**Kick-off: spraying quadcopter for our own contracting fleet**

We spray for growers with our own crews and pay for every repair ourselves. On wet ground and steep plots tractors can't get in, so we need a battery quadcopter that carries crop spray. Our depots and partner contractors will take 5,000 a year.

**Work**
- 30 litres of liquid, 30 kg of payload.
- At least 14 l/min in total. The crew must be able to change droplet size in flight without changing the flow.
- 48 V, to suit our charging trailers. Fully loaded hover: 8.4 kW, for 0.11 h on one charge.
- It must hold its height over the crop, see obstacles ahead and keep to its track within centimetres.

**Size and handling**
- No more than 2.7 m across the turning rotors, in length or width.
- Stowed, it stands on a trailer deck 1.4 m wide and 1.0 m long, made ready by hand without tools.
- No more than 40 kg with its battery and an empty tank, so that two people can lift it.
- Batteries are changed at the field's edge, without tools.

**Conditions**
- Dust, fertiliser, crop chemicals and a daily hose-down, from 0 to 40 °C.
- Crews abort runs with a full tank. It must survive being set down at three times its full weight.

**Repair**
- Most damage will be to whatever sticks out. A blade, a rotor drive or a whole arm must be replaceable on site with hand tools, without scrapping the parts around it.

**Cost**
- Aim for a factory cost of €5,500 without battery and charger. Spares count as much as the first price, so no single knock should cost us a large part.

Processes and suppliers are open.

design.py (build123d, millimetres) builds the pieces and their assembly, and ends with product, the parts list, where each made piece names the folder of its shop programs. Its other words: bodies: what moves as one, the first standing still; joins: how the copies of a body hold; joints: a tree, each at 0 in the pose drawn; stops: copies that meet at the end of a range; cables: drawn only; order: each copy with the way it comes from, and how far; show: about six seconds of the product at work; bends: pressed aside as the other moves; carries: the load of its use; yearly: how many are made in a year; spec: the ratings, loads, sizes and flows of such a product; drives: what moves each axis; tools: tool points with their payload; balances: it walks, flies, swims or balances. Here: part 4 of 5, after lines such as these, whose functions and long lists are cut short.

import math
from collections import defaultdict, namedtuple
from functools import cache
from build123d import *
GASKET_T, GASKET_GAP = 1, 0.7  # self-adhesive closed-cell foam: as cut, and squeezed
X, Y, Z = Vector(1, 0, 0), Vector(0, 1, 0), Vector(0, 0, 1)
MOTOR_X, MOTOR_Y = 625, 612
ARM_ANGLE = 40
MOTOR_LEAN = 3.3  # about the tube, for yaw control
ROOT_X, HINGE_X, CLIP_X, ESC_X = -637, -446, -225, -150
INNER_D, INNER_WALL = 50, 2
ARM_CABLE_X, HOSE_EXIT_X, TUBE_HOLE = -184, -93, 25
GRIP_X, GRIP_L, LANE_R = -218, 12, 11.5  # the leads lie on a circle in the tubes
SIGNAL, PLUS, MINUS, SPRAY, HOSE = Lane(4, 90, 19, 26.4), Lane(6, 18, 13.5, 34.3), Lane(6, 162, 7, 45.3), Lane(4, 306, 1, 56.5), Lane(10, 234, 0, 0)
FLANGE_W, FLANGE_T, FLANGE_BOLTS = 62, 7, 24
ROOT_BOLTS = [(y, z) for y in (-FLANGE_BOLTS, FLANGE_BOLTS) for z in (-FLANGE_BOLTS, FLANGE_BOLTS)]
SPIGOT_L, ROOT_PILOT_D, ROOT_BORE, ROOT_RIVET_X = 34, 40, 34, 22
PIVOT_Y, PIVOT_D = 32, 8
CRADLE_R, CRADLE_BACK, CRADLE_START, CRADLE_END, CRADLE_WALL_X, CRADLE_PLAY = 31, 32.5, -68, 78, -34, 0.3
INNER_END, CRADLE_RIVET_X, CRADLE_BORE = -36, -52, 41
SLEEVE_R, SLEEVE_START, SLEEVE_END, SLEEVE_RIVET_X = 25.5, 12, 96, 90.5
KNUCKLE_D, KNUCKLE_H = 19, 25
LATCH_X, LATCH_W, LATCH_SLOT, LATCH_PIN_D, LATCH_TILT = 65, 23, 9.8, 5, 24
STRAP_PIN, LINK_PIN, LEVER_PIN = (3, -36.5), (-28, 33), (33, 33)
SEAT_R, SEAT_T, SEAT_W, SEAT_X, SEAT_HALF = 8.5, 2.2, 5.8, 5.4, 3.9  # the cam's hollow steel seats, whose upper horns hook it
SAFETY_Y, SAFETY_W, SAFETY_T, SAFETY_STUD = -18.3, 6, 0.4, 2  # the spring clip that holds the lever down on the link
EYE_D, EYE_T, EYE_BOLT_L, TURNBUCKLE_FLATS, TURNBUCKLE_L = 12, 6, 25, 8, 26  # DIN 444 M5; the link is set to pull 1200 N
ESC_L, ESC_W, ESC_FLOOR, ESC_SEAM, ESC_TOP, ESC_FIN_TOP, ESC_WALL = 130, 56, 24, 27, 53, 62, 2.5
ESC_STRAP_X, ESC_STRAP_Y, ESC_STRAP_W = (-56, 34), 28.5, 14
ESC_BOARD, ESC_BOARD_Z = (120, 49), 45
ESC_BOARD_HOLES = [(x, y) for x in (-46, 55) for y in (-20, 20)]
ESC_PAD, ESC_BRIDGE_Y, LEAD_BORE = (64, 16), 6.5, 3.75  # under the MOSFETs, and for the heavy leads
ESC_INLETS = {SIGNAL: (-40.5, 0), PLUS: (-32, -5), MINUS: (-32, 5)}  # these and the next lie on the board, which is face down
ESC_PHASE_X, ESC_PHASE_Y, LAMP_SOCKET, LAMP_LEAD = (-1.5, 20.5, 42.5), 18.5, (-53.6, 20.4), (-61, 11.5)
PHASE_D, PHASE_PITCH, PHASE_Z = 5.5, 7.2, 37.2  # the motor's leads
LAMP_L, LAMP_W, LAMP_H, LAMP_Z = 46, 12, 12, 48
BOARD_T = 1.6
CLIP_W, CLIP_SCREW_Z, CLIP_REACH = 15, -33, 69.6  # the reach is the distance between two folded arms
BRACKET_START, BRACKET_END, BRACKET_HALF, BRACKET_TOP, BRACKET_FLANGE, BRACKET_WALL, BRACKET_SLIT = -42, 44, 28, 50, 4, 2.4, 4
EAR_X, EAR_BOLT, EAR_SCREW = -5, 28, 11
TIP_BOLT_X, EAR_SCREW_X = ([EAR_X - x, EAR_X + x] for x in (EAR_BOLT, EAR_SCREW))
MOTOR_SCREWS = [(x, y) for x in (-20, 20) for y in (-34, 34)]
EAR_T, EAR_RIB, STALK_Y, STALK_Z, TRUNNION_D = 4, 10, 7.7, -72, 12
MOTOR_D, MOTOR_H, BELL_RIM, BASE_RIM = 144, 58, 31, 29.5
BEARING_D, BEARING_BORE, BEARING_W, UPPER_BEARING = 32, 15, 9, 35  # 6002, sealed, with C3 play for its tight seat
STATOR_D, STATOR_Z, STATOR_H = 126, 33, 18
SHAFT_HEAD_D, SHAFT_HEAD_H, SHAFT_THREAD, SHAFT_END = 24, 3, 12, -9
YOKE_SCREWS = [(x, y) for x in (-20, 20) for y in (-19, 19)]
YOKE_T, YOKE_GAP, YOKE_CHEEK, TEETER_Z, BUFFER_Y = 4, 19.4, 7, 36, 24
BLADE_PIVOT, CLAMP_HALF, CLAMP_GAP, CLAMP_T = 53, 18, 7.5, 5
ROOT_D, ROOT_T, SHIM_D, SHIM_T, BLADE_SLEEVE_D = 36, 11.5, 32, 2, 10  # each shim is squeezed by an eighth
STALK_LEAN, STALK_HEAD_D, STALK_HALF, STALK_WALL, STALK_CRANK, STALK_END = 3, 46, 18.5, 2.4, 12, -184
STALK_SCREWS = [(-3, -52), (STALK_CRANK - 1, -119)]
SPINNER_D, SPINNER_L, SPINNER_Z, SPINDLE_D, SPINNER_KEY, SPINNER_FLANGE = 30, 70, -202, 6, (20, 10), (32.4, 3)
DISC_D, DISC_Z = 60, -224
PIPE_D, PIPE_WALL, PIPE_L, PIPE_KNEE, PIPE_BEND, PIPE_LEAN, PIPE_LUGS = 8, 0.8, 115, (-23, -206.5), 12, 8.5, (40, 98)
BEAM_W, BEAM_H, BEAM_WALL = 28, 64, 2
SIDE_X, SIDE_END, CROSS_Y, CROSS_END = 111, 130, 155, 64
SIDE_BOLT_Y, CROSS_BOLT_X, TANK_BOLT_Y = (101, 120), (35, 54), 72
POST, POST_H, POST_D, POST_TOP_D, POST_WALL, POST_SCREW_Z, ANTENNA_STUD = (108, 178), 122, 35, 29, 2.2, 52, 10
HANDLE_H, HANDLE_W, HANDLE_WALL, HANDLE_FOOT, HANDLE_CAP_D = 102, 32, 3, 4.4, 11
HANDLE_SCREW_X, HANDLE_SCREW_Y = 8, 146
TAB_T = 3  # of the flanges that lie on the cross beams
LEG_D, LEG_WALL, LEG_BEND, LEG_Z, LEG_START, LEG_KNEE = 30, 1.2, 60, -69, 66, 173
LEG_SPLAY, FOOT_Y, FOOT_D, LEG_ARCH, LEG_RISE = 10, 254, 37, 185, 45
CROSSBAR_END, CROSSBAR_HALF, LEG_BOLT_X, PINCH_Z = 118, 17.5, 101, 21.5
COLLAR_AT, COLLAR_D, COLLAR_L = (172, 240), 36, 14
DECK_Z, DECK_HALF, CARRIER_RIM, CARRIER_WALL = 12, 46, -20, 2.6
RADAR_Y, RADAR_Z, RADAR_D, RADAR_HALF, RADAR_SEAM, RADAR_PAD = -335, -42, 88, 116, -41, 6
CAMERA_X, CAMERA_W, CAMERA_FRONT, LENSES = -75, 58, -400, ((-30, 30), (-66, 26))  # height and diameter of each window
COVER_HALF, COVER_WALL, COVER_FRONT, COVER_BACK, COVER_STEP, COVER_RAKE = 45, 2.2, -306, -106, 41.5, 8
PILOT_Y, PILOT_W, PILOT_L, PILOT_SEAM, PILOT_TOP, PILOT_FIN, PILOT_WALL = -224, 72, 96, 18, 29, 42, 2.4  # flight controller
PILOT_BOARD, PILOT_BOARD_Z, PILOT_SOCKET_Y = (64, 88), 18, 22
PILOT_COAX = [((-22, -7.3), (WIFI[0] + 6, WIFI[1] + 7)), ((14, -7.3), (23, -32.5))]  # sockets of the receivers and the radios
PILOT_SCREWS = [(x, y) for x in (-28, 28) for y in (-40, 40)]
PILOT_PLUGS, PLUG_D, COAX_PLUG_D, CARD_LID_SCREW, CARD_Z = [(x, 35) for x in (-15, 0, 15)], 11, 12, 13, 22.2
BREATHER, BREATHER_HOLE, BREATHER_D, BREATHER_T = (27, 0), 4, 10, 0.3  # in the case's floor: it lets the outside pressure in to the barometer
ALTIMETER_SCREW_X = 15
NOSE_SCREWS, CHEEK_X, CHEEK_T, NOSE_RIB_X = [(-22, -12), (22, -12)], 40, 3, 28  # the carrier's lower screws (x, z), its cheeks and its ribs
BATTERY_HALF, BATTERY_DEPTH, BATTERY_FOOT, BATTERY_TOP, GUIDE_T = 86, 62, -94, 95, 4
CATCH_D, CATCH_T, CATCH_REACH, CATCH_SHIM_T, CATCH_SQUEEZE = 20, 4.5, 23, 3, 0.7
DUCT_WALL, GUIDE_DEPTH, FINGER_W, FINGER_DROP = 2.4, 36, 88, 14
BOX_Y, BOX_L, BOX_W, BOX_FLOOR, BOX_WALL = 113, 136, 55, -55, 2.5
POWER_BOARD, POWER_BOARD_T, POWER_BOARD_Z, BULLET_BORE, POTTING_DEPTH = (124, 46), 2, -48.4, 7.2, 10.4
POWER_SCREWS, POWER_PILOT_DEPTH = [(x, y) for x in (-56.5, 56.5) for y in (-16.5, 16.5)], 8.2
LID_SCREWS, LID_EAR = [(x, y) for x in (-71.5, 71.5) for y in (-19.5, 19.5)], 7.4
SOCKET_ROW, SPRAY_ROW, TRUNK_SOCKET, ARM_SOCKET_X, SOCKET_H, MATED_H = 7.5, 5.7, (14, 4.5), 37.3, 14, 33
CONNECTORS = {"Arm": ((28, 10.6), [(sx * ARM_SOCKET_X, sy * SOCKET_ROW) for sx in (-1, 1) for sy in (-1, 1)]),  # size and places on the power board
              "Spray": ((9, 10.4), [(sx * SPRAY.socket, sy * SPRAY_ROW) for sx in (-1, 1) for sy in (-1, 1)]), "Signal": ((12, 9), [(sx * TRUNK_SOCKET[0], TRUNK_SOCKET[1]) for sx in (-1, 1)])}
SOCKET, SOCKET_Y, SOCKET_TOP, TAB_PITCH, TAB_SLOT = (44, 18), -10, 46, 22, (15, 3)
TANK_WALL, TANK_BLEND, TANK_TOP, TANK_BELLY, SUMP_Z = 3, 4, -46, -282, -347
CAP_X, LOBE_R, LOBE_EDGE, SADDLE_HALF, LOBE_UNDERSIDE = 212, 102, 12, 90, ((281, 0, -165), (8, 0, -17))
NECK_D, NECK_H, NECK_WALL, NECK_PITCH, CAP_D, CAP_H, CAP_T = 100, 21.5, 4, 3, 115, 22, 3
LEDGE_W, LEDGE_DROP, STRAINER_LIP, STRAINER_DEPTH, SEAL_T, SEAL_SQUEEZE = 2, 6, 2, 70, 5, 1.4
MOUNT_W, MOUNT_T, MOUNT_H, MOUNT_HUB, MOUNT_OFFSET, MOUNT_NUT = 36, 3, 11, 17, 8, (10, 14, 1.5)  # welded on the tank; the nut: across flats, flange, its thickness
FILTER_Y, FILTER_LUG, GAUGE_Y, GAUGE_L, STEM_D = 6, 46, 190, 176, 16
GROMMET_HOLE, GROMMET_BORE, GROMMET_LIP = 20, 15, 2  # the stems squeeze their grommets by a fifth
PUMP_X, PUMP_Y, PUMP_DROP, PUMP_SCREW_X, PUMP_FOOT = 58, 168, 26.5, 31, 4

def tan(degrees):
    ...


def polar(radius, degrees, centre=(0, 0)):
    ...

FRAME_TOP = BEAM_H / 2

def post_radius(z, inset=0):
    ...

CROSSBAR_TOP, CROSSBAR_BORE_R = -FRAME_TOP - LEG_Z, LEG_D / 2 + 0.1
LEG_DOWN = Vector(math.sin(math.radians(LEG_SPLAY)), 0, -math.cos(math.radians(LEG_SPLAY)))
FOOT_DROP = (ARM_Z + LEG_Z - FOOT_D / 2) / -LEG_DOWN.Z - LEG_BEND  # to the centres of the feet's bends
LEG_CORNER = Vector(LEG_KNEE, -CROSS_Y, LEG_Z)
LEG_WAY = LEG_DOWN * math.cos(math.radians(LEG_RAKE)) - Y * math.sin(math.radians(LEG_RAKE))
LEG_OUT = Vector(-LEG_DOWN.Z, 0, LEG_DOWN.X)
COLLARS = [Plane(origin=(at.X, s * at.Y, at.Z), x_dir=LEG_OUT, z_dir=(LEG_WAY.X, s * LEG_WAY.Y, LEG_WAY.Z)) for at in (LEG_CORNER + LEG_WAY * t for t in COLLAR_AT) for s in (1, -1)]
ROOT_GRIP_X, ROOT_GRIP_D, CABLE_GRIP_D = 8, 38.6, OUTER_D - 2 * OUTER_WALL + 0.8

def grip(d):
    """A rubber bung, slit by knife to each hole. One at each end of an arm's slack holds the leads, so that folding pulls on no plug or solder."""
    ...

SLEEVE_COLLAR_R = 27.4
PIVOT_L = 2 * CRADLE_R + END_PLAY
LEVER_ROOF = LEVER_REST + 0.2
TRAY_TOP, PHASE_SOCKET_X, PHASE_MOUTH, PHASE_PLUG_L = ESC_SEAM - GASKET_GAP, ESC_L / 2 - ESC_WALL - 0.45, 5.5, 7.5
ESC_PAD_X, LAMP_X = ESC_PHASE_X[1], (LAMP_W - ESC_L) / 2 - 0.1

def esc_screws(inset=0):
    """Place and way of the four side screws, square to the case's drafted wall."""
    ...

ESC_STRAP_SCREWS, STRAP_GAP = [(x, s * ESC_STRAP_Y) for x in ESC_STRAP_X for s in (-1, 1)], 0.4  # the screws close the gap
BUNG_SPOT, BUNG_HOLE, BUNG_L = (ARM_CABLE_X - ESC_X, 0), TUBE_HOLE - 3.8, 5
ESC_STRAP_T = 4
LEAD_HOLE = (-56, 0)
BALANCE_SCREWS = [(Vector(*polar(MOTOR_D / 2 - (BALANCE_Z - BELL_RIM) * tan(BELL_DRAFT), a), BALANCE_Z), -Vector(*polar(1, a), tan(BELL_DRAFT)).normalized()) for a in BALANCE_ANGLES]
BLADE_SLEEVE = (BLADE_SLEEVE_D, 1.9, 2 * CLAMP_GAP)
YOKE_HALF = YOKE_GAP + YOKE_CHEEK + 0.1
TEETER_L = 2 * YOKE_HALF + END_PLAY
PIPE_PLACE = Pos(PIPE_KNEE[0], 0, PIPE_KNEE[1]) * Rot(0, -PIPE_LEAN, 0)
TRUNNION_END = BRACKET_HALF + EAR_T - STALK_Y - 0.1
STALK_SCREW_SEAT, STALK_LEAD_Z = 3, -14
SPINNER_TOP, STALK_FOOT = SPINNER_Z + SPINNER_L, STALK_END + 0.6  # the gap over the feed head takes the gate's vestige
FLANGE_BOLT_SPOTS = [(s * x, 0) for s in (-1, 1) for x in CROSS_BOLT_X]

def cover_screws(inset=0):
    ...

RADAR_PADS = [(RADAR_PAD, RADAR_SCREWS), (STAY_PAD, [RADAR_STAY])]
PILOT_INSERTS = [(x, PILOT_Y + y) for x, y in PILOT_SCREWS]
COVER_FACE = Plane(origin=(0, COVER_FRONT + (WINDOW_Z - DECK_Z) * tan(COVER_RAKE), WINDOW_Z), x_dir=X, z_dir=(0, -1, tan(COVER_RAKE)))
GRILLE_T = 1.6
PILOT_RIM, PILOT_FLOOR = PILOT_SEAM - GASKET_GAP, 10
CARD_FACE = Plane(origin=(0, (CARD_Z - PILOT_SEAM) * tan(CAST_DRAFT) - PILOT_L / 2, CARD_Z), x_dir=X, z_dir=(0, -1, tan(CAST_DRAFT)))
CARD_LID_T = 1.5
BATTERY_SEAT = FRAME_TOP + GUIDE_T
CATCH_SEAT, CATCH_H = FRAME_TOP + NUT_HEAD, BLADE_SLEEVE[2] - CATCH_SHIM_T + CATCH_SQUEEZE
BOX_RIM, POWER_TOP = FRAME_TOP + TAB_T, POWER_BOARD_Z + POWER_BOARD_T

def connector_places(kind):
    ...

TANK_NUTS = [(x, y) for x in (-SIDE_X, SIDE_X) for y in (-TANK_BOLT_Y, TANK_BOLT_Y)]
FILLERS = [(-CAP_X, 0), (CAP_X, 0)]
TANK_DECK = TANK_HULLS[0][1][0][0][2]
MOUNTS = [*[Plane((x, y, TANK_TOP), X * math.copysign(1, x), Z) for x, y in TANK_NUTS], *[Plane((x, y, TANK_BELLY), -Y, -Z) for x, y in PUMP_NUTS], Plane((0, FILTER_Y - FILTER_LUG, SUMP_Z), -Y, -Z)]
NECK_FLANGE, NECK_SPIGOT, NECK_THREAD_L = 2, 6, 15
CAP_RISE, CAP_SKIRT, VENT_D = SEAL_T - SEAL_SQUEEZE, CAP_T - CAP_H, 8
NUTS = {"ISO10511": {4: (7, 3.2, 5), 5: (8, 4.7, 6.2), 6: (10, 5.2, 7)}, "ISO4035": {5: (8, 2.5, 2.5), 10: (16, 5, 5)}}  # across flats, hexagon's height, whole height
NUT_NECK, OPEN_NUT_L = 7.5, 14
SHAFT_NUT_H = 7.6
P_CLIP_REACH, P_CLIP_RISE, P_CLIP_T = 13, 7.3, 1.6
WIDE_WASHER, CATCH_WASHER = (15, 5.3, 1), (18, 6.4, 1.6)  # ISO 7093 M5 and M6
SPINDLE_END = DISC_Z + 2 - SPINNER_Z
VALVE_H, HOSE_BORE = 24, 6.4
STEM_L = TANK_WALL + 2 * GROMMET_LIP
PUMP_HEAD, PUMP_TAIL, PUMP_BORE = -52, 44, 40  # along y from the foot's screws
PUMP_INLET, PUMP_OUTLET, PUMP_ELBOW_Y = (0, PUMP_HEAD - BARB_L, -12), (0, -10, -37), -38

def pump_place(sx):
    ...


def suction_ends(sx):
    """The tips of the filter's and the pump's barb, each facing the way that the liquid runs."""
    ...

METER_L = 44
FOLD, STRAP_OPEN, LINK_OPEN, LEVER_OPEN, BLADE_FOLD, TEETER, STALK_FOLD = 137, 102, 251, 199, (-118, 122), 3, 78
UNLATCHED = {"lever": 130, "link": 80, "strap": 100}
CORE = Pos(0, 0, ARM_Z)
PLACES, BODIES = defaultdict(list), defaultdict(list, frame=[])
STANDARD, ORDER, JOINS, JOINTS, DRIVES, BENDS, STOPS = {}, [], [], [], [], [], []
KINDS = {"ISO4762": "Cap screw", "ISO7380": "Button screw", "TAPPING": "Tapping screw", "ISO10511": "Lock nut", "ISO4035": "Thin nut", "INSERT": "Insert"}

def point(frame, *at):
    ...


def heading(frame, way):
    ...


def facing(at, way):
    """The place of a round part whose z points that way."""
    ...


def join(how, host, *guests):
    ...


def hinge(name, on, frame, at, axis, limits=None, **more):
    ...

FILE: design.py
class Bench:
    """Takes copies in the order of assembly. Places and ways are given in its frame; with a name it is a group, built aside."""

    def __init__(self, frame, body="frame", name=None, steps=None):
        self.frame, self.body, self.name, self.steps = frame, body, name, [] if steps is None else steps

    def at(self, place=Location(), body=None):
        return Bench(self.frame * place, body or self.body, self.name, self.steps)

    def aside(self, name, place=Location(), body=None):
        return Bench(self.frame * place, body or self.body, name)

    def copy(self, piece, place=Location(), body=None):
        PLACES[piece].append(self.frame * place)
        BODIES[body or self.body].append(name := f"{piece}-{len(PLACES[piece])}")
        return name

    def step(self, names, way=None, travel=0, **more):
        self.steps.append({"put": names, **({"from": heading(self.frame, way), "travel": travel} if way else {}), **more})
        return names

    def put(self, piece, place=Location(), way=None, travel=0, body=None, **more):
        return self.step([self.copy(piece, place, body)], way, travel, **more)[0]

    def put_all(self, piece, places, way, travel):
        return self.step([self.copy(piece, place) for place in places], way, travel)

    def take(self, group, way=None, travel=0, **more):
        ORDER.append({"group": group.name, "steps": group.steps})
        self.step(["@" + group.name], way, travel, **more)

    def moves(self, *ways):
        return [heading(self.frame, way) for way in ways]

    def fasten(self, code, spots, way, depth=0, beside=None):
        """Standard parts that come in from way, and whose heads (or a nut's crown) point there; beside: from where they reach that line."""
        standard, size = code.split()
        STANDARD[name := f"{KINDS[standard]} {size}"] = code
        names, travel = [self.copy(name, facing(spot, way)) for spot in spots], depth + (14 if standard in NUTS else float(size.split("x")[1]) + 3)
        return self.step(names, path=self.moves(way * travel, beside)) if beside else self.step(names, way, travel)

    def bolt(self, code, spots, way, grip):
        bolts = self.fasten(code, spots, way)
        self.fasten("ISO10511 " + code.split()[1].split("x")[0], [Vector(spot) - way * grip for spot in spots], -way)
        return bolts

    def pin(self, middle, way):
        return self.put("Spring pin", facing(middle, way), way, LATCH_W + 4)

    def rivet(self, at, way, *sheets, piece="Blind rivet"):
        join("crimp", self.put(piece, facing(at, way), way, 11), *sheets)

    def limiters(self, host, piece, spots, way=Z):
        join("press", host, *self.put_all(piece, [facing(spot, way) for spot in spots], way, 7))

    def inserts(self, host, code, spots):
        for at, way in spots:
            join("press", host, *self.fasten(code, [at], -way))


def root_place(sx, sy):
    return CORE * Pos(sx * MOTOR_X, sy * MOTOR_Y, 0) * Rot(0, 0, math.degrees(math.atan2(sy * tan(ARM_ANGLE), sx)))


Arm = namedtuple("Arm", "name sx sy hand spin frame")
ARMS = [Arm(f"{end} {side}", sx, sy, -sx * sy, "ccw" if sx * sy < 0 else "cw", root_place(sx, sy)) for end, sy in (("front", -1), ("rear", 1)) for side, sx in (("left", -1), ("right", 1))]
shop = Bench(CORE, steps=ORDER)

def build_frame():
    for sx, bench in ((1, shop), (-1, shop.aside("left side"))):
        side = bench.put("Side beam", Pos(sx * SIDE_X, 0, 0) * Rot(0, 0, 90))
        join("crimp", side, bench.put("Open rivet nut", Pos(sx * SIDE_X, 0, FRAME_TOP), Z, 16))
        for arm in ARMS:
            if arm.sx == sx:
                bench.put(f"Corner {arm.spin}", CORE.inverse() * arm.frame * Pos(ROOT_X, 0, 0), Y * arm.sy, 45)
        bench.bolt("ISO4762 M5x75", [(sx * SIDE_X, s * y, FRAME_TOP) for s in (-1, 1) for y in SIDE_BOLT_Y], Z, BEAM_H)
        if sx > 0:
            shop.put_all("Cross beam", [Pos(0, y, 0) for y in (-CROSS_Y, CROSS_Y)], -X, 45)
        else:
            shop.take(bench, -X, 45)

    power = shop.aside("power unit", Pos(0, BOX_Y, 0))
    tub = power.put("Power box")
    power.limiters(tub, "Frame limiter", [(x, CROSS_Y - BOX_Y, BOX_RIM) for x, _ in FLANGE_BOLT_SPOTS])
    power.inserts(tub, "INSERT M3x6", [((x, y, BOX_RIM), -Z) for x, y in LID_SCREWS])
    card = power.aside("power board")
    board = card.put("Power board", Pos(0, 0, POWER_BOARD_Z))
    join("solder", board, card.step([card.copy(piece, Pos(0, SOCKET_Y, 0)) for piece in ("Battery socket", "Socket head")], Z, 10)[0])
    for kind in CONNECTORS:
        join("solder", board, *card.put_all(f"{kind} socket", connector_places(kind), Z, 10))
    power.take(card, Z, 90)
    power.fasten("TAPPING 2.9x9.5", [(x, y, POWER_TOP) for x, y in POWER_SCREWS], Z, 85)
    join("glue", tub, power.put("Potting", in_place="poured"))
    shop.take(power, Z, 100)

    nose = shop.aside("nose")
    carrier = nose.put("Nose carrier")
    nose.limiters(carrier, "Frame limiter", [(x, -CROSS_Y, BOX_RIM) for x, _ in FLANGE_BOLT_SPOTS])
    nose.inserts(carrier, "INSERT M4x8", [((x, -CROSS_Y - BEAM_W / 2, z), -Y) for x, z in NOSE_SCREWS])
    nose.inserts(carrier, "INSERT M3x6", [((x, y, DECK_Z), -Z) for x, y in PILOT_INSERTS])
    nose.inserts(carrier, "INSERT M3x4", cover_screws(COVER_WALL + 0.05))
    nose.put("Altimeter", Pos(0, PILOT_Y, DECK_Z - CARRIER_WALL), -Z, 40)
    nose.fasten("ISO7380 M3x8", [(x, PILOT_Y, DECK_Z) for x in (-ALTIMETER_SCREW_X, ALTIMETER_SCREW_X)], Z)
    radar = nose.at(Pos(0, RADAR_Y, RADAR_Z))
    lenses = [radar.copy(piece, facing((CAMERA_X, CAMERA_FRONT - RADAR_Y, z - RADAR_Z), -Y)) for piece, (z, _) in zip(("Lamp lens", "Camera lens"), LENSES)]
    nose.step([radar.copy("Radar"), radar.copy("Camera"), *lenses], -Z, 40)
    nose.fasten("ISO4762 M4x12", [(x, y, pad + 3) for pad, spots in RADAR_PADS for x, y in spots], Z)
    pilot = nose.at(Pos(0, PILOT_Y, DECK_Z))
    join("glue", pilot.put("Pilot base", way=Z, travel=30), pilot.put("Breather", Pos(*BREATHER, PILOT_FLOOR), Z, 20), pilot.put("Pilot gasket", Pos(0, 0, PILOT_RIM), Z, 20))
    pilot.put("Pilot board", Pos(0, 0, PILOT_BOARD_Z), Z, 20)
    lid = pilot.aside("pilot's lid")
    join("glue", cap := lid.put("Pilot lid"), *[lid.put(piece, Pos(x, y, PILOT_TOP), Z, 10) for piece, (x, y) in zip(("Plug", "Coax plug", "Trunk plug"), PILOT_PLUGS)])
    join("glue", cap, lid.put("Card gasket", CARD_FACE.location, -Y, 5))
    lid.put("Card lid", CARD_FACE.offset(GASKET_GAP).location, -Y, 5)
    lid.at(CARD_FACE.location).fasten("ISO4762 M2x5", [(x, 0, GASKET_GAP + CARD_LID_T) for x in (-CARD_LID_SCREW, CARD_LID_SCREW)], Z)
    pilot.take(lid, path=pilot.moves(-Y * 1.1, Z * 20))  # its slot slips over the memory card
    pilot.fasten("ISO4762 M3x35", [(x, y, PILOT_TOP) for x, y in PILOT_SCREWS], Z)
    shop.take(nose, Z, 130)
    shop.fasten("ISO4762 M4x10", [(x, BEAM_WALL - CROSS_Y - BEAM_W / 2, z) for x, z in NOSE_SCREWS], Y, BEAM_W)

    for arm in ARMS:
        post = shop.at(Pos(arm.sx * POST[0], arm.sy * POST[1], FRAME_TOP) * Rot(0, 0, 180 * (arm.sy > 0)))
        post.put("Antenna", way=Z, travel=15)
        post.fasten("ISO4035 M10x1", [(0, 0, -4)], -Z, BEAM_H)
        post.put("Radome", way=Z, travel=POST_H)
        post.fasten("ISO7380 M3x8", [(0, -post_radius(POST_SCREW_Z - 2.8), POST_SCREW_Z)], -Y)

    for end, y in (("front", -CROSS_Y), ("rear", CROSS_Y)):
        shop.bolt("ISO4762 M6x75", [(s * CROSS_BOLT_X[0], y, BOX_RIM) for s in (-1, 1)], Z, BEAM_H + TAB_T)
        bar = shop.aside(f"{end} crossbar", Pos(0, y, LEG_Z))
        bar.put("Crossbar")
        bar.put_all("Crossbar spacer", [Pos(s * CROSS_BOLT_X[1], 0, -CROSSBAR_BORE_R) for s in (-1, 1)], Z, 55)
        shop.take(bar, -Z, 30)
        shop.bolt("ISO4762 M6x130", [(s * CROSS_BOLT_X[1], y, BOX_RIM) for s in (-1, 1)], Z, BOX_RIM - LEG_Z + CROSSBAR_HALF)

    cover = shop.aside("cover")
    shell = cover.put("Nose cover")
    join("glue", shell, cover.put("Grille", COVER_FACE.offset(-COVER_WALL - GRILLE_T).location, Y, 20))
    shop.take(cover, Z, 60)
    for at, way in cover_screws():
        shop.fasten("ISO7380 M3x6", [at], -way)


def build_tank():
    tank = shop.aside("spray unit")
    shell = tank.put("Tank")
    join("weld", shell, *tank.put_all("Filler neck", [Pos(x, y, TANK_TOP) for x, y in FILLERS], Z, 10))
    for k, place in enumerate(MOUNTS):
        mount = tank.aside(f"tank mount {k + 1}", place.location)
        plate = mount.put("Tank mount")
        join("press", plate, mount.put("Mount nut", way=-Z, travel=MOUNT_H + 2))
        join("weld", shell, plate)
        tank.take(mount, place.z_dir, 15)
    for piece, at, out, length in (("Filter", Vector(0, FILTER_Y, SUMP_Z), -Z, STEM_L + 2), ("Level gauge", Vector(0, GAUGE_Y, TANK_DECK), Z, GAUGE_L)):
        grommet = tank.put("Tank grommet", facing(at, out), out, 8)
        join("snap", shell, grommet)
        join("press", grommet, tank.put(piece, Pos(at + out * GROMMET_LIP), out, length + 5))
    tank.fasten("ISO4762 M6x12", [(0, FILTER_Y - FILTER_LUG, SUMP_Z - MOUNT_H - PUMP_FOOT)], -Z)
    for side, sx in (("left", -1), ("right", 1)):
        pump, name = tank.at(pump_place(sx)), f"{side} pump"
        line, (start, end) = tank.aside(f"{side} suction line"), suction_ends(sx)
        hose = line.put(f"{side.title()} suction hose")
        for mouth in (Plane(origin=start.origin, x_dir=Z, z_dir=-start.z_dir), end):
            join("clamp", hose, line.put("Hose clamp", mouth.offset(2).location, mouth.z_dir, 12))
        tank.take(line, start.z_dir, 15)
        parts = pump.step([pump.copy("Pump"), pump.copy("Pump rotor", body=name)], Y, 15)
        join("press", hose, "Filter-1", parts[0])
        pump.fasten("ISO4762 M6x12", [(x, 0, PUMP_DROP - PUMP_FOOT) for x in (-PUMP_SCREW_X, PUMP_SCREW_X)], -Z)
        join("press", parts[0], pump.put("Flowmeter", facing(PUMP_OUTLET, Y), Y, 15))
        hinge(name, "frame", pump.frame, (0, 0, 0), Y)
        DRIVES.append({"joint": name, "by": parts, "rated": 0.3, "peak": 0.7, "speed": 18000})
    tank.put_all("Tank spacer", [Pos(x, y, TANK_TOP + MOUNT_H) for x, y in TANK_NUTS], Z, 15)
    shop.take(tank, -Z, 120)
    for turn in (0, 180):
        bridge = shop.at(Rot(0, 0, turn))
        bridge.limiters(bridge.put("Battery guide", way=Z, travel=45), "Guide limiter", [(x, TANK_BOLT_Y, BATTERY_SEAT) for x in (-SIDE_X, SIDE_X)])
    shop.fasten("ISO4762 M6x80", [(x, y, BATTERY_SEAT) for x, y in TANK_NUTS], Z)


def build_legs():
    foot_centre = LEG_CORNER + LEG_DOWN * FOOT_DROP + Y * (CROSS_Y - FOOT_Y)
    foot = Plane(origin=foot_centre, x_dir=-(Y - LEG_WAY * LEG_WAY.Y).normalized(), z_dir=LEG_OUT)
    other_end = lambda v: Vector(v.X, -v.Y, v.Z)
    other_foot = Plane(origin=other_end(foot.origin), x_dir=other_end(foot.x_dir), z_dir=-LEG_OUT)
    for side, turn in (("right", 0), ("left", 180)):
        hoop = shop.aside(f"{side} leg", Rot(0, 0, turn))
        leg = hoop.put("Leg")
        join("press", leg, *[hoop.put("Foot", place.location, along=leg) for place in (foot, other_foot)])
        for half in [hoop.at(place.location * Rot(0, 0, turn)) for place in COLLARS for turn in (0, 180)]:
            half.rivet(X * COLLAR_D / 2, X, half.put("Leg collar", way=X, travel=20), leg, piece="Short rivet")
        shop.take(hoop, X * (-1 if turn else 1), 60)
    for s in (-1, 1):
        bar = shop.at(Pos(0, s * CROSS_Y, LEG_Z))
        bar.bolt("ISO4762 M5x45", [(x, s * CROSSBAR_HALF, 0) for x in (-LEG_BOLT_X, LEG_BOLT_X)], Y * s, 2 * CROSSBAR_HALF)
        if s > 0:
            bar.put_all("Hose clip", [Plane(origin=(sx * LEG_BOLT_X, BEAM_W / 2, PINCH_Z), x_dir=-X * sx, z_dir=Y).location for sx in (-1, 1)], Y, 10)
        clip = P_CLIP_T * (s > 0)
        for sx in (-1, 1):
            bar.fasten("ISO4762 M5x40" if clip else "ISO4762 M5x35", [(sx * LEG_BOLT_X, s * (BEAM_W / 2 + clip), PINCH_Z)], Y * s)
            bar.fasten("ISO10511 M5", [(sx * LEG_BOLT_X, -s * BEAM_W / 2, PINCH_Z)], -Y * s, -2.5, X * sx * 120)


def build_controller(arm, outer):
    esc = outer.aside(f"{arm.name} controller", Pos(ESC_X, 0, 0))
    case = esc.put("Esc case")
    join("glue", case, esc.put("Arm lamp", Pos(LAMP_X, 0, LAMP_Z), Z, 20), esc.put("Thermal pad", Pos(ESC_PAD_X, -ESC_BRIDGE_Y, ESC_BOARD_Z), -Z, 30))
    esc.put("Esc board", Pos(0, 0, ESC_BOARD_Z) * Rot(180, 0, 0), -Z, 30)
    esc.fasten("ISO4762 M3x6", [(x, y, ESC_BOARD_Z - BOARD_T) for x, y in ESC_BOARD_HOLES], -Z)
    socket = esc.put("Phase socket", Pos(PHASE_SOCKET_X, 0, 0), -Z, 20)
    join("glue", case, socket)
    tray = esc.aside(f"{arm.name} tray")
    floor = tray.put("Esc tray")
    tray.inserts(floor, "INSERT M3x4", esc_screws(ESC_WALL + 0.05))
    join("press", floor, tray.put("Esc bung", Pos(*BUNG_SPOT, TRAY_TOP - BUNG_L), Z, 10))
    join("glue", floor, tray.put("Esc gasket", Pos(0, 0, TRAY_TOP), Z, 20))
    esc.take(tray, -Z, 20)
    for at, way in esc_screws():
        esc.fasten("ISO7380 M3x6", [at], -way)
    outer.take(esc, Z, 25)
    outer.put_all("Esc strap", [Pos(ESC_X + x, 0, 0) for x in ESC_STRAP_X], -Z, 30)
    outer.fasten("TAPPING 3.5x19", [(ESC_X + x, y, -ESC_STRAP_T) for x, y in ESC_STRAP_SCREWS], -Z)
    return socket


def build_motor(arm, tip):
    motor, name = tip.aside(f"{arm.name} motor", Pos(0, 0, BRACKET_TOP)), f"{arm.name} rotor"
    base, rings = motor.put("Motor base"), []
    for z, side in ((UPPER_BEARING, Z), (0, -Z)):
        rings += motor.step([motor.copy("Bearing outer", Pos(0, 0, z)), motor.copy("Bearing inner", Pos(0, 0, z), name)], side, 15)
        if z:
            motor.put("Bearing spacer", Pos(0, 0, BEARING_W), -Z, 40, name)
    stator, _ = motor.step([motor.copy("Stator"), motor.copy("Winding")], Z, 25)
    rotor = motor.aside(name, body=name)
    bell = rotor.put("Motor bell")
    magnets, shaft = rotor.put("Magnet ring", way=-Z, travel=25), rotor.put("Motor shaft", way=Z, travel=70)
    for at, way in BALANCE_SCREWS:
        rotor.fasten("ISO7380 M3x6", [at], -way)
    rotor.put("Yoke", Pos(0, 0, MOTOR_H), Z, 10)
    rotor.fasten("ISO4762 M5x12", [(x, y, MOTOR_H + YOKE_T) for x, y in YOKE_SCREWS], Z)  # set with medium thread lock
    buffers = rotor.put_all("Buffer", [Pos(0, y, MOTOR_H + YOKE_T) for y in (-BUFFER_Y, BUFFER_Y)], Z, 10)
    motor.take(rotor, Z, 60)
    motor.put("Shaft nut", facing((0, 0, 0), -Z), -Z, 12, name)
    join("press", base, *rings[::2])
    join("press", shaft, bell, *rings[1::2])
    join("glue", base, stator)
    join("glue", bell, magnets)
    tip.take(motor, Z, 15)
    tip.fasten("ISO4762 M5x16", [(x, y, BRACKET_TOP - BRACKET_FLANGE) for x, y in MOTOR_SCREWS], -Z)  # set with medium thread lock
    hinge(name, f"{arm.name} arm", motor.frame, (0, 0, MOTOR_H), Z * arm.hand)
    DRIVES.append({"joint": name, "by": [stator, magnets], "rated": 8.5, "peak": 16, "speed": 21000})
    return buffers


def tip_place(arm):
    return Rot(arm.hand * MOTOR_LEAN, 0, 0)


def stalk_place(arm):
    return Pos(EAR_X, -arm.sx * STALK_Y, STALK_Z) * Rot(0, -STALK_LEAN, 0)


def build_stalk(arm, tip, ear):
    name, spinner, side = f"{arm.name} stalk", f"{arm.name} disc", Y * -arm.sx
    stalk = tip.aside(name, stalk_place(arm), name)
    back = stalk.put("Stalk back")
    unit = stalk.aside(f"{arm.name} atomizer")
    head = unit.put("Feed head", Pos(STALK_CRANK, 0, 0))
    motor = unit.step([unit.copy(piece, Pos(STALK_CRANK, 0, SPINNER_Z), body) for piece, body in (("Atomizer motor", name), ("Atomizer shaft", spinner))], Z, 45)
    pipe = unit.put("Feed pipe", way=-X, travel=10)
    join("glue", head, motor[0], pipe)
    stalk.take(unit, -Y, 40)
    stalk.put("Stalk shell", way=-Y, travel=20)
    stalk.fasten("TAPPING 2.9x13", [(x, -STALK_SCREW_SEAT, z) for x, z in STALK_SCREWS], -Y, 15)
    join("glue", back, pipe)
    join("press", pipe, stalk.put("Drip valve", PIPE_PLACE * Pos(0, 0, PIPE_L), Vector(heading(PIPE_PLACE, Z)), 12))
    dish = stalk.at(Pos(STALK_CRANK, 0, DISC_Z), spinner)
    dish.put("Spray disc", way=-Z, travel=15)
    dish.fasten("ISO7380 M3x8", [(0, 0, 0)], -Z)
    shim = stalk.put("Stalk shim", facing(side * (BRACKET_HALF - STALK_Y - SHIM_T), side), side, 10)
    tip.take(stalk, -side, 60)
    pivot, near = tip.at(stalk_place(arm), name), TRUNNION_END + 0.1
    pivot.put("Wide washer", facing(side * near, side), side, 10)
    pivot.put("Wide washer", facing(-side * TRUNNION_END, -side), -side, 10)
    pivot.bolt("ISO4762 M5x60", [side * (near + WIDE_WASHER[2])], side, near + TRUNNION_END + 2 * WIDE_WASHER[2])
    hinge(name, tip.body, pivot.frame, (0, 0, 0), Y, (0, STALK_FOLD), holds_by=[shim, ear])
    hinge(spinner, name, dish.frame, (0, 0, 0), -Z)
    DRIVES.append({"joint": spinner, "by": motor, "rated": 0.25, "peak": 0.5, "speed": 96000})


def build_tip(arm, outer, tube):
    tip, side, face = outer.at(tip_place(arm)), Y * -arm.sx, BRACKET_HALF + EAR_T
    join("clamp", tube, tip.put("Motor bracket", way=X, travel=90))
    tip.put("Tip guard", way=X, travel=35)
    buffers = build_motor(arm, tip)
    ear = tip.put("Ear", Pos(X * EAR_X + side * BRACKET_HALF) * Rot(0, 0, 180 * (arm.sx < 0)), side, 15)
    tip.limiters(ear, "Ear limiter", [X * x + side * face for x in TIP_BOLT_X], side)
    tip.fasten("ISO7380 M4x8", [X * x + side * face for x in EAR_SCREW_X], side)
    tip.bolt("ISO4762 M5x70", [X * x + side * face for x in TIP_BOLT_X], side, face + BRACKET_HALF)
    if arm.sy > 0:
        build_stalk(arm, tip, ear)
    return tip, buffers


def build_propeller(arm, tip, buffers):
    name, top = f"{arm.name} teeter", CLAMP_GAP + CLAMP_T
    hub = tip.at(Pos(0, 0, BRACKET_TOP + MOTOR_H + TEETER_Z), f"{arm.name} rotor")
    propeller = hub.aside(f"{arm.name} propeller", body=name)
    seat = propeller.put("Blade clamp", Rot(0, 180, 0))
    propeller.put_all("Bush", [facing(X * s * CLAMP_HALF, X * s) for s in (-1, 1)], Z, 15)
    for k, s in enumerate((1, -1)):
        root, blade = propeller.at(Rot(0, 0, 90 * s) * Pos(BLADE_PIVOT, 0, 0)), f"{arm.name} blade {k + 1}"
        root.put("Blade sleeve", Pos(0, 0, -CLAMP_GAP), Z, 20)
        root.put("Blade shim", Pos(0, 0, -CLAMP_GAP), Z, 20)
        held = [root.put(f"Blade {arm.spin}", way=Z, travel=20, body=blade), root.put("Blade shim", Pos(0, 0, CLAMP_GAP - SHIM_T), Z, 10)]
        hinge(blade, name, root.frame, (0, 0, 0), Z * arm.hand, BLADE_FOLD, holds_by=held[::-1])
    propeller.put("Blade clamp", way=Z, travel=15)
    propeller.bolt("ISO7380 M6x35", [(0, y, top) for y in (-BLADE_PIVOT, BLADE_PIVOT)], Z, 2 * top)
    hub.take(propeller, Z, 35)
    hub.put("Teeter pin", facing(X * YOKE_HALF, X), X, TEETER_L + 3)
    hub.fasten("ISO7380 M5x10", [X * (YOKE_HALF - TEETER_L)], -X)
    hinge(name, hub.body, hub.frame, (0, 0, 0), X, (-TEETER, TEETER), holds_by=[buffers[0], seat])
    BENDS.extend([buffer, seat] for buffer in buffers)


def build_latch(arm, inner, cradle):
    latch = inner.at(Pos(HINGE_X + LATCH_X, 0, 0) * Rot(0, 0, 180 * (arm.hand < 0)))
    strap, link, lever = (f"{arm.name} {word}" for word in ("strap", "link", "lever"))
    band = latch.put("Strap", way=Y, travel=40, body=strap)
    tilt = latch.at(Rot(LATCH_TILT, 0, 0))
    seats = tilt.at(body=strap).put_all("Cam seat", [Pos(x, 0, 0) for x in (SEAT_X, -SEAT_X - SEAT_W)], Y, 10)
    join("glue", band, *seats)
    rod, start = tilt.aside(link, body=link), Vector(0, (LINK_PIN[0] + LEVER_PIN[0] - TURNBUCKLE_L) / 2, LINK_PIN[1])
    shank = rod.put("Eye bolt", Pos(0, *LINK_PIN))
    rod.fasten("ISO4035 M5", [start - Y * NUTS["ISO4035"][5][2]], Y)
    rod.put("Turnbuckle", facing(start, Y), Y, 12)
    rod.put("Eye bolt", Pos(0, *LEVER_PIN) * Rot(0, 0, 180), Y, 12)  # this one has a left-hand thread
    tilt.take(rod, Z, 15)
    join("press", cradle, latch.pin((0, *STRAP_PIN), X * arm.hand), tilt.pin((0, *LINK_PIN), X * arm.hand))
    handle = tilt.aside(lever, body=lever)
    cam, clip = handle.put("Lever"), handle.put("Safety clip", Pos(0, SAFETY_Y, LEVER_ROOF), -Z, 18)
    join("press", handle.put("Drive stud", facing((0, SAFETY_Y, LEVER_ROOF - SAFETY_T), -Z), -Z, 17), cam, clip)
    tilt.take(handle, path=tilt.moves((Y + Z) * 1.5, Z * 35))
    join("press", cam, tilt.at(body=lever).pin((0, *LEVER_PIN), X * arm.hand))
    hinge(lever, link, tilt.frame, (0, *LEVER_PIN), -X, (0, LEVER_OPEN), holds_by=[clip, shank])
    STOPS.append({"joint": lever, "at": LEVER_OPEN, "between": [cam, band]})
    hinge(link, "frame", tilt.frame, (0, *LINK_PIN), X, (0, LINK_OPEN), after={lever: UNLATCHED["lever"]}, holds_by=[cam, seats[0]])
    hinge(strap, "frame", latch.frame, (0, *STRAP_PIN), -X, (0, STRAP_OPEN), after={lever: UNLATCHED["lever"], link: UNLATCHED["link"]}, holds_by=[cam, seats[0]])
    return dict(zip((lever, link, strap), UNLATCHED.values())), band


def stowed(arm):
    """Both blades laid back along the arm."""
    return {f"{arm.name} blade 1": 90 * arm.hand, f"{arm.name} blade 2": -90 * arm.hand}


def grip_place(arm, x):
    return Pos(x + GRIP_L * (arm.sx < 0), 0, 0) * Rot(0, 0, 180 * (arm.sx < 0))


def build_arm(arm):
    inner, name = Bench(arm.frame, steps=ORDER), f"{arm.name} arm"
    flange = inner.put("Root flange", Pos(ROOT_X, 0, 0), X, 10)
    inner.fasten("ISO4762 M5x16", [(ROOT_X + FLANGE_T, y, z) for y, z in ROOT_BOLTS], X)  # set with medium thread lock
    join("press", flange, inner.put("Root grip", grip_place(arm, ROOT_X + ROOT_GRIP_X), X, 36))
    tube = inner.put("Inner tube", Pos(ROOT_X + FLANGE_T, 0, 0), X, 40)
    cradle = inner.put(f"Cradle {arm.spin}", Pos(HINGE_X, 0, 0), X, 40)
    join("glue", tube, flange, cradle)
    inner.rivet((ROOT_X + ROOT_RIVET_X, 0, -INNER_D / 2), -Z, tube, flange)
    inner.rivet((HINGE_X + CRADLE_RIVET_X, 0, -28.5), -Z, cradle, tube)

    outer = inner.aside(name, body=name)
    tube = outer.put(f"Outer tube {arm.spin}")
    join("press", tube, outer.put("Cable grip", grip_place(arm, GRIP_X), -X, 225))
    clip = outer.at(Pos(CLIP_X, 0, 0) * Rot(0, 0, 180 * (arm.sx > 0)))
    join("clamp", tube, clip.put("Arm clip", way=X * arm.sx, travel=215))
    clip.bolt("ISO4762 M4x16", [(0, -5.5, CLIP_SCREW_Z)], -Y, 11)
    sleeve = outer.put("Sleeve", Pos(HINGE_X, 0, 0) * Rot(180 * (arm.hand < 0), 0, 0), -X, 85)
    join("glue", tube, sleeve)
    outer.rivet((HINGE_X + SLEEVE_RIVET_X, arm.hand * SLEEVE_COLLAR_R, 0), Y * arm.hand, sleeve, tube)
    pivot = Vector(HINGE_X, arm.hand * PIVOT_Y, 0)
    join("press", sleeve, *[outer.put("Bush", facing(pivot + Z * s * KNUCKLE_H, Z * s), Z * s, 12) for s in (-1, 1)])
    join("snap", tube, outer.put("Exit grommet" if arm.sy > 0 else "Blank grommet", Pos(HOSE_EXIT_X, 0, 0), -Z, 15))
    socket = build_controller(arm, outer)
    tip, buffers = build_tip(arm, outer, tube)
    join("snap", socket, outer.put("Phase plug", Pos(ESC_X + PHASE_SOCKET_X + PHASE_MOUTH, 0, 0), path=outer.moves(X * 9, Y * 90)))
    inner.take(outer, Y * arm.hand, 75)
    inner.put("Pivot", Pos(pivot + Z * CRADLE_R), Z, 65)
    inner.fasten("ISO7380 M5x10", [pivot + Z * (CRADLE_R - PIVOT_L)], -Z)
    unlatched, strap = build_latch(arm, inner, cradle)
    hinge(name, "frame", arm.frame, pivot, Z * arm.hand, (0, FOLD), after=unlatched | stowed(arm), holds_by=[strap, sleeve])
    build_propeller(arm, Bench(tip.frame, steps=ORDER), buffers)


def plug_in():
    power = shop.at(Pos(0, BOX_Y, 0))
    for kind in CONNECTORS:
        for k, plug in enumerate(power.put_all(f"{kind} plug", connector_places(kind), Z, 85)):
            join("snap", f"{kind} socket-{k + 1}", plug)
    power.put("Power lid", way=Z, travel=20)
    power.fasten("ISO7380 M3x8", [(x, y, BOX_RIM + BOX_WALL) for x, y in LID_SCREWS], Z)


def build_fillers():
    for k, (side, sx) in enumerate((("left", -1), ("right", 1))):
        neck, name = shop.at(Pos(sx * CAP_X, 0, TANK_TOP + NECK_H) * Rot(0, 0, 180 * (sx < 0))), f"{side} cap"
        join("rests", f"Filler neck-{k + 1}", neck.put("Strainer", Pos(0, 0, -LEDGE_DROP), Z, STRAINER_DEPTH + 10))
        cap = neck.aside(name, Pos(0, 0, CAP_RISE), name)
        lid = cap.put("Cap")
        join("press", lid, cap.put("Cap seal", Pos(0, 0, -SEAL_T), -Z, 22))
        join("snap", lid, cap.put("Cap vent", Pos(0, 0, CAP_T), Z, 8))
        neck.take(cap, Z, 22)
        JOINTS.append({"name": name, "type": "screw", "on": "frame", "moves": name, "at": point(cap.frame, 0, 0, 0), "axis": [0, 0, 1], "pitch": NECK_PITCH, "range": [0, 2160], "comes_out": True})


def build_battery():
    pack, lift, post = shop.at(body="battery"), 240, BLADE_SLEEVE[2]
    pack.step([pack.copy("Battery"), pack.copy("Battery grip")], Z, lift)
    for side, sx in (("left", -1), ("right", 1)):
        nut, name = shop.at(Pos(sx * SIDE_X, 0, CATCH_SEAT) * Rot(0, 0, 180 * (sx < 0))), f"{side} catch"
        nut.put("Blade sleeve", way=Z, travel=10)
        held = [nut.put("Battery catch", way=Z, travel=20, body=name), nut.put("Catch shim", Pos(0, 0, post - CATCH_SHIM_T), Z, 10)]
        nut.put("Catch washer", Pos(0, 0, post), Z, 10)
        nut.fasten("ISO7380 M6x35", [(0, 0, post + CATCH_WASHER[2])], Z)
        hinge(name, "frame", nut.frame, (0, 0, 0), Z, holds_by=held[::-1])
        shop.put("Handle", Pos(sx * SIDE_X, 0, FRAME_TOP), Z, 10)
        shop.fasten("ISO4762 M4x12", [(sx * SIDE_X + x, y, FRAME_TOP + HANDLE_FOOT) for x in (-HANDLE_SCREW_X, HANDLE_SCREW_X) for y in (-HANDLE_SCREW_Y, HANDLE_SCREW_Y)], Z)
    JOINTS.append({"name": "battery", "type": "slide", "on": "frame", "moves": "battery", "at": point(CORE, 0, 0, 0), "axis": [0, 0, 1], "range": [0, lift], "comes_out": True,
                   "after": {"left catch": 90, "right catch": 90}, "holds_by": "hand"})


build_frame()
build_tank()
build_legs()
for each in ARMS:
    build_arm(each)
plug_in()
build_fillers()
build_battery()


# ---------------------------------------------------------------- cables and hoses

CABLES = []
RED, DARK, TUBING_BLACK = "red rubber", "black rubber", "black plastic"
BEND = 3.35  # in diameters
# From, to, turns and radius in each tube. The lays are opposed, so that they undo each other when drawn out: they give 87 of slack, and folding takes 77.
# A braided sleeve guards the leads across the hinge; it isn't drawn
COILS, EASE, SWELL = ((ROOT_X + 24, HINGE_X - 38, -0.85, 17), (HINGE_X + SLEEVE_START, GRIP_X, 1.85, 15)), 35, 60
CHANNEL_X = (BATTERY_HALF + 0.6 + DUCT_WALL + SIDE_X - BEAM_W / 2) / 2  # the duct between a battery guide and a side beam
ESC_UNDERSIDE = ESC_BOARD_Z - BOARD_T


def way(frame, *spots, body="frame", sx=1, sy=1):
    return [(body, Vector(point(frame, sx * x, sy * y, z))) for x, y, z in spots]


def cable(d, finish, corners):
    """Runs straight from corner to corner, and round each on an arc."""
    spots = [corner[1] for corner in corners]
    runs = [(b - a).normalized() for a, b in zip(spots, spots[1:])]
    through = [(*corners[0], runs[0])]
    for (body, at, *given), before, after in zip(corners[1:], runs, runs[1:]):
        turn = 0 if given else before.get_angle(after)
        cut = BEND * d * tan(turn / 2)
        middle = (body, at + (after - before).normalized() * cut * tan(turn / 4), (before + after).normalized()) if turn > 50 else None
        through += [(body, at - before * cut, before), middle, (body, at + after * cut, after)] if turn > 2 else [(body, at, *(given or [after]))]
    through.append((*corners[-1], runs[-1]))
    CABLES.append({"d": d, "finish": finish, "through": [[body, [round(v, 2) for v in at], [round(v, 4) for v in run]] for body, at, run in filter(None, through)]})


def off_board(sx, x, y, z):
    """Up from a plug on the power board, to the height at which it leaves through the box's notch."""
    return way(CORE, (x, BOX_Y + y, POWER_TOP + MATED_H), (x, BOX_Y + y, z), sx=sx)


def wound(s, length):
    """The share of a coil's turns that lies behind the station s; it eases in and out."""
    near = min(s, length - s)
    ramp, whole = min(near / EASE, 1) * math.pi / 2, length - 2 * EASE * (1 - 2 / math.pi)
    done = EASE * 2 / math.pi * (1 - math.cos(ramp)) + max(near - EASE, 0)
    return (done if s == near else whole - done) / whole


def lane_angle(arm, lane):
    """The left arms are mirror images, but their controllers are not."""
    return 180 - lane.angle if arm.sx < 0 and lane in (PLUS, MINUS) else lane.angle


def through_arm(arm, lane):
    """Wound round the tubes' axis on each side of the hinge, and on up to the grip."""
    spots, angle = [], lane_angle(arm, lane)
    for (start, end, turns, radius), body in zip(COILS, ("frame", f"{arm.name} arm")):
        def place(s):
            swell = math.sin(min(s, end - start - s, SWELL) / SWELL * math.pi / 2) ** 2
            y, z = polar(LANE_R + (radius - LANE_R) * swell, angle + 360 * turns * wound(s, end - start))
            return Vector(start + s, arm.sx * y, z)

        steps = round(12 * abs(turns)) + 4
        for s in [(end - start) * k / steps for k in range(steps + 1)]:
            run = place(min(s + 0.1, end - start)) - place(max(s - 0.1, 0))
            spots.append((body, Vector(point(arm.frame, *place(s))), Vector(heading(arm.frame, run.normalized()))))
        angle += 360 * turns
    return spots


def to_arm(arm, lane, row=SOCKET_ROW):
    """From the power board through the window of the frame's corner; a front arm's leads pass the battery first."""
    high, at, (y, z) = lane.high, BOX_Y + arm.sy * row, polar(LANE_R, lane_angle(arm, lane))
    frame = [(77, at, high)] if arm.sy > 0 else [(CHANNEL_X, at, high), (CHANNEL_X, -85, high), (68, -116, high)]
    corner = way(arm.frame, (ROOT_X - 37, y / 4 - 9 * arm.sy, (high + z) / 2), (ROOT_X - 10, y, z), sy=arm.sx)
    return off_board(arm.sx, lane.socket, arm.sy * row, high) + way(CORE, *frame, sx=arm.sx) + corner + through_arm(arm, lane)

def wire_arm(arm):
    body, esc = f"{arm.name} arm", arm.frame * Pos(ESC_X, 0, 0)
    hole = arm.frame * tip_place(arm) * Pos(*LEAD_HOLE, BRACKET_TOP)
    for (lane, (x, side)), finish in zip(ESC_INLETS.items(), (DARK, RED, DARK)):
        y, z = polar(LANE_R, lane.angle)
        aside = [(GRIP_X + GRIP_L + 1 - ESC_X, y, z)] * (lane != SIGNAL)
        cable(lane.d, finish, to_arm(arm, lane) + way(esc, *aside, (x, -side, z), (x, -side, ESC_UNDERSIDE), body=body))
    for x, y in zip(ESC_PHASE_X, (PHASE_PITCH, 0, -PHASE_PITCH)):  # from the board to the socket, and from the plug to the motor
        turn = [(x + 14 + y / 2, y, PHASE_Z)] * (y >= 0)
        cable(PHASE_D, DARK, way(esc, (x, -ESC_PHASE_Y, ESC_UNDERSIDE - PHASE_D / 2), *turn, (PHASE_SOCKET_X - 3, y, PHASE_Z), body=body))
        plug = way(esc, (PHASE_SOCKET_X + PHASE_MOUTH + PHASE_PLUG_L, y, PHASE_Z), (LEAD_HOLE[0] - ESC_X, y, PHASE_Z), body=body)
        cable(PHASE_D, DARK, plug + way(hole, (0, y, 17), (5, y, STATOR_Z - 5), body=body))
    cable(1.6, DARK, way(esc, (*LAMP_SOCKET, ESC_UNDERSIDE), (*LAMP_SOCKET, 33), (*LAMP_LEAD, 33), (*LAMP_LEAD, LAMP_Z), body=body, sy=-1))


def plumb_arm(arm):
    """The hose from a pump to its atomizer, and the leads of both."""
    sx, body, stalk, hung = arm.sx, f"{arm.name} arm", f"{arm.name} stalk", arm.frame * tip_place(arm) * stalk_place(arm)
    pump, (y, z) = CORE * pump_place(sx), polar(LANE_R, HOSE.angle)
    outlet = way(pump * Pos(PUMP_OUTLET), (0, METER_L, 0), (0, METER_L + 54, 0))
    clip = LEG_BOLT_X + P_CLIP_REACH, CROSS_Y + BEAM_W / 2 + P_CLIP_RISE
    climb = way(CORE, (118, 256, -83), (*clip, -83), (*clip, z), sx=sx) + through_arm(arm, HOSE)
    drop = way(arm.frame, (ARM_CABLE_X + 10, y, z), (HOSE_EXIT_X - 11.5, -1.5, -2), (HOSE_EXIT_X + 31, -9, -72), body=body, sy=sx)
    cable(HOSE.d, TUBING_BLACK, outlet + climb + drop + way(hung * PIPE_PLACE * Pos(0, 0, PIPE_L + VALVE_H), (0, 0, 22), (0, 0, 0), body=stalk))
    y, z = polar(LANE_R, SPRAY.angle)
    drop = way(arm.frame, (HOSE_EXIT_X - 7, y - 1, z), (HOSE_EXIT_X + 24, y - 1, -62), body=body, sy=sx)
    inside = way(hung, (-42, 0, STALK_LEAD_Z), (2, 0, STALK_LEAD_Z), (6.5, 0, -56), (7, 0, -86), (20, 0, -111), (20, 0, SPINNER_TOP + 5), body=stalk)
    cable(SPRAY.d, DARK, to_arm(arm, SPRAY, SPRAY_ROW) + drop + inside)
    behind = way(CORE, (87, BOX_Y - SPRAY_ROW, 2), (78, BOX_Y, -92.5), (72, 238, -92.5), sx=sx)
    cable(4, DARK, off_board(sx, SPRAY.socket, -SPRAY_ROW, 2) + behind + way(pump, (0, PUMP_TAIL + 20, 6), (0, PUMP_TAIL, 6)))
    cable(2.5, DARK, way(pump, (12, 8, PUMP_OUTLET[2]), (32, 8, PUMP_OUTLET[2]), (32, 8, 0), (22, 8, 0), sx=sx))  # flowmeter


def wire_nose():
    pilot, plug_z = CORE * Pos(0, PILOT_Y, DECK_Z), DECK_Z + PILOT_TOP + 8
    plugs = [way(pilot, (x, y + 16, PILOT_TOP + 8)) for x, y in PILOT_PLUGS]
    (radar_x, row), _, (trunk_x, _) = PILOT_PLUGS
    stem, high, low = row - PLUG_D / 2, PILOT_TOP - 3, PILOT_BOARD_Z + BOARD_T + 1.3
    for x in (radar_x, trunk_x):  # pigtails from the plugs to the board
        cable(1.2, DARK, way(pilot, (x, stem, high), (x, PILOT_SOCKET_Y, high), (x, PILOT_SOCKET_Y, low)))
    for x, y in sum(PILOT_COAX, ()):
        cable(1.1, DARK, way(pilot, (0, row - COAX_PLUG_D / 2, high), (0, stem - 12, high), (x, y, high), (x, y, low + 1.9 * ((x, y) == PILOT_COAX[0][1]))))
    trunk = way(CORE, (trunk_x, -130, plug_z), (trunk_x + 20, -110, 26), (CHANNEL_X, -96, 26), (CHANNEL_X, BOX_Y + TRUNK_SOCKET[1], 26))
    cable(5, DARK, plugs[2] + trunk + off_board(1, *TRUNK_SOCKET, 26)[::-1])
    gauge = way(CORE, (-86, BOX_Y + TRUNK_SOCKET[1], 26), (-89, BOX_Y, -90), (-80, GAUGE_Y, -90), (-15, GAUGE_Y, -90))
    cable(3, DARK, off_board(-1, *TRUNK_SOCKET, 26) + gauge)
    for arm in ARMS:  # antennas
        y, z = -122 + 4 * arm.sy, -6
        past = [(CHANNEL_X, -92, z), (CHANNEL_X, -70, 0), (CHANNEL_X, 70, 0), (CHANNEL_X, 92, z), (75, 112, z)] if arm.sy > 0 else [(66, y, z)]
        down = way(CORE, (2, y - 10, plug_z), (12, y, z), *past, sx=arm.sx)
        cable(2.5, DARK, plugs[1] + down + way(CORE, (76, 136, z), (*POST, z - 4), (*POST, FRAME_TOP + 4), sx=arm.sx, sy=arm.sy))
    for s, ending in ((1, [(4, -286, -16), (4, PILOT_Y - 23, -16)]), (-1, [(-4, -286, -4), (-4, -296, -21.6)])):  # altimeter, radar
        x = radar_x + 2.5 * s
        cable(4, DARK, plugs[0] + way(CORE, (x, -152, plug_z), (x, -152, plug_z + 28), (x, -205, plug_z + 26), (4 * s, -286, 48), *ending))


for each in ARMS:
    wire_arm(each)
    if each.sy > 0:
        plumb_arm(each)
wire_nose()

# ---------------------------------------------------------------- the product

BLACK, BLUE, GREY = "#1d1d1f", "#1456b8", "#8c8e90"
CASTING, NYLON, TUBING, PROFILE = "aluminium A380", "PA6-GF30", "aluminium 6061-T6", "aluminium 6063-T6"
MADE = [(CASTING, f"{BLACK} paint", "Corner cw, Corner ccw, Root flange, Cradle cw, Cradle ccw, Sleeve, Strap, Esc case, Motor base, Motor bell, Yoke, Blade clamp, Feed head"),
        (CASTING, f"{BLUE} paint", "Lever"), (CASTING, "aluminium", "Pilot base, Pilot lid"),
        (TUBING, f"{BLACK} anodised aluminium", "Side beam, Cross beam, Inner tube, Outer tube cw, Outer tube ccw, Leg, Tank spacer, Crossbar spacer"), (PROFILE, f"{BLACK} anodised aluminium", "Crossbar, Motor bracket"),
        (NYLON, f"{BLACK} plastic", "Arm clip, Esc tray, Esc strap, Ear, Tip guard, Handle, Leg collar, Nose carrier, Battery guide, Battery catch, Stalk shell, Stalk back"),
        (NYLON, "#303032 plastic", "Blade cw, Blade ccw"),
        ("PA6-GF30 V0", f"{BLACK} plastic", "Power box, Power lid"),
        ("ASA", f"{BLACK} plastic", "Radome"), ("PC-ABS", f"{BLUE} paint", "Nose cover"), ("PC-ABS", f"{BLACK} plastic", "Grille, Card lid"), ("acetal (POM)", f"{BLACK} plastic", "Spray disc"),
        ("HDPE", "#eeeeee plastic", "Tank, Filler neck, Tank mount"), ("PP", f"{BLACK} plastic", "Cap, Strainer"), ("rubber EPDM", "black rubber", "Blade shim, Stalk shim, Catch shim, Root grip, Cable grip, Esc bung"),
        ("foam", "black rubber", "Cap seal, Esc gasket, Pilot gasket, Card gasket"),  # closed-cell EPDM
        ("stainless steel 304", "stainless steel", "Pivot, Teeter pin, Feed pipe, Blade sleeve, Bearing spacer"), ("stainless steel 420", "stainless steel", "Motor shaft"),
        ("sintered stainless steel", "stainless steel", "Cam seat"), ("FR4", "green plastic", "Esc board, Pilot board, Power board")]


def thread(male, d, pitch, start, end):
    return {"male": male, "d": d, "pitch": pitch, "from": list(start), "to": list(end)}


def bought(name, material, finish, grams, *threads):
    return {"bought": name, "material": material, "finish": finish, "grams": grams, **({"threads": list(threads)} if threads else {})}


OUTRUNNER = "frameless outrunner motor kit 126 x 18, 36 slots 42 poles, 85 KV, 48 V 2300 W"
RADAR = "imaging radar head, 100 m, with USB camera and lamp, 12 V 18 W"
PUMP = "flexible impeller pump with brushless motor and driver, 48 V 90 W, 8 l/min"
SPINNER = "sealed brushless atomizer motor 30 x 70 with flange, shaft seal and driver, liquid-cooled, 48 V 500 W, 16000 rpm, class H windings"
BLADE_SOCKET = "keyed floating blade socket for the battery, 2 poles 250 A steady and 500 A for 30 s, with 4 signal pins"
PACK = "lithium battery pack 13S 48 V 20 Ah 960 Wh in a hard case, 250 A, 500 A peak, with fuse, protection, thermistor, switch and CAN"
PIECES = {name: {"folder": name.lower().replace(" ", "_"), "material": material, "finish": finish} for material, finish, names in MADE for name in names.split(", ")}
PIECES["Filler neck"]["threads"] = [thread(True, NECK_D, NECK_PITCH, (0, 0, NECK_H), (0, 0, NECK_H - NECK_THREAD_L))]
PIECES["Cap"]["threads"] = [thread(False, NECK_D, NECK_PITCH, (0, 0, -CAP_RISE), (0, 0, CAP_SKIRT))]
PIECES |= {name: {"bought": code, "finish": "brass" if code.startswith("INSERT") else "stainless steel"} for name, code in STANDARD.items()}
PIECES |= {
    "Bearing inner": {"bought": "BEARING 6002"}, "Bearing outer": {"bought": "BEARING 6002"},
    "Blind rivet": bought("blind rivet 4 x 10, dome head, stainless, grip 4.5 to 6.5", "stainless steel", "stainless steel", 1),
    "Short rivet": bought("blind rivet 4 x 8, dome head, stainless, grip 2.5 to 4.5", "stainless steel", "stainless steel", 0.9),
    "Open rivet nut": bought("blind rivet nut M6, flat head, sheet 0.5-3, stainless", "stainless steel", "stainless steel", 4.3, thread(False, 6, 1, (0, 0, -NUT_NECK), (0, 0, -OPEN_NUT_L))),
    "Mount nut": bought("flanged hexagon insert nut M6 x 11, stainless", "stainless steel", "stainless steel", 6, thread(False, 6, 1, (0, 0, MOUNT_H), (0, 0, 0))),
    "Frame limiter": bought("headed compression limiter M6 x 3, stainless", "stainless steel", "stainless steel", 1.3),
    "Guide limiter": bought("headed compression limiter M6 x 4, stainless", "stainless steel", "stainless steel", 1.6),
    "Ear limiter": bought("headed compression limiter M5 x 4, stainless", "stainless steel", "stainless steel", 1.4),
    "Spring pin": bought("roll pin ISO 8752 5 x 24, zinc flake coated", "spring steel", "zinc steel", 2.2),
    "Shaft nut": bought("self-locking slotted nut GUK M12 x 1", "zinc steel", "zinc steel", 10, thread(False, SHAFT_THREAD, 1, (0, 0, 0), (0, 0, SHAFT_NUT_H))),
    "Exit grommet": bought("rubber grommet for a 25 mm hole, 25 x 19, 1.5 mm panel", "rubber EPDM", "black rubber", 3) | {"flexible": True},
    "Tank grommet": bought("top-hat tank grommet, hole 20, bore 15, wall 2 to 4", "rubber EPDM", "black rubber", 2.2) | {"flexible": True},
    "Hose clip": bought("cushioned hose clip DIN 3016, 10 x 12, M5", "zinc steel", "black rubber", 6.5),
    "Bush": bought("flanged plain bush 8 x 10 x 10, flange 15, plastic", "filled pa6 with solid lubricant", "dark grey plastic", 0.55),
    "Wide washer": bought("large washer ISO 7093 M5, stainless, blackened", "stainless steel", "blackened steel", 1.3),
    "Catch washer": bought("large washer ISO 7093 M6, stainless, blackened", "stainless steel", "blackened steel", 2.8),
    "Turnbuckle": bought("hexagon turnbuckle nut M5, right and left hand, 8 x 26, stainless", "stainless steel", "stainless steel", 8, thread(False, 5, 0.8, (0, 0, 0), (0, 0, TURNBUCKLE_L))),
    "Eye bolt": bought("eye bolt DIN 444 M5 x 25, stainless", "stainless steel", "stainless steel", 7, thread(True, 5, 0.8, (0, EYE_BOLT_L, 0), (0, EYE_BOLT_L - 16, 0))),
    "Stator": bought(OUTRUNNER, "electrical steel", "dark grey steel", 490), "Winding": bought(OUTRUNNER, "copper", "copper", 290), "Magnet ring": bought(OUTRUNNER, "steel", "nickel", 300),
    "Buffer": bought("rubber buffer 14 x 20 with stud M4", "rubber NR", "black rubber", 4, thread(True, 4, 0.7, (0, 0, 0), (0, 0, -YOKE_T))),
    "Thermal pad": bought("self-adhesive thermal gap pad 64 x 16 x 1.2", "silicone", "grey rubber", 2.5),
    "Breather": bought("self-adhesive membrane vent on a polyester backing, 10 x 0.3, IP67", "PET", "white plastic", 0.03),
    "Arm lamp": bought("potted LED position lamp 12 V 1 W", "PC", "white plastic", 8),
    "Atomizer motor": bought(SPINNER, "aluminium", "aluminium", 215),
    "Atomizer shaft": bought(SPINNER, "stainless steel", "stainless steel", 17, thread(False, 3, 0.5, (0, 0, SPINDLE_END), (0, 0, SPINDLE_END + 9))),
    "Drip valve": bought("anti-drip check valve 0.2 bar, push-in 8, hose barb 8", "PP", f"{BLACK} plastic", 10),
    "Antenna": bought("helical antenna, active GNSS or 915 MHz and 2.4 GHz, stud M10 x 1", "PC", f"{BLACK} plastic", 45, thread(True, 10, 1, (0, 0, 0), (0, 0, -11)), thread(False, 3, 0.5, (0, -14, POST_SCREW_Z), (0, -6, POST_SCREW_Z))),
    "Foot": bought("rubber hose EPDM 30 x 37, 180 long", "rubber EPDM", "black rubber", 75),
    "Radar": bought(RADAR, "PC", "#2b2b2d plastic", 620, *[thread(False, 4, 0.7, (x, y - RADAR_Y, pad - RADAR_Z), (x, y - RADAR_Y, pad - RADAR_Z - 11)) for pad, spots in RADAR_PADS for x, y in spots]),
    "Camera": bought(RADAR, "PC", f"{BLACK} plastic", 130), "Lamp lens": bought(RADAR, "glass", "#77787a plastic", 5), "Camera lens": bought(RADAR, "glass", "#55565a plastic", 4),
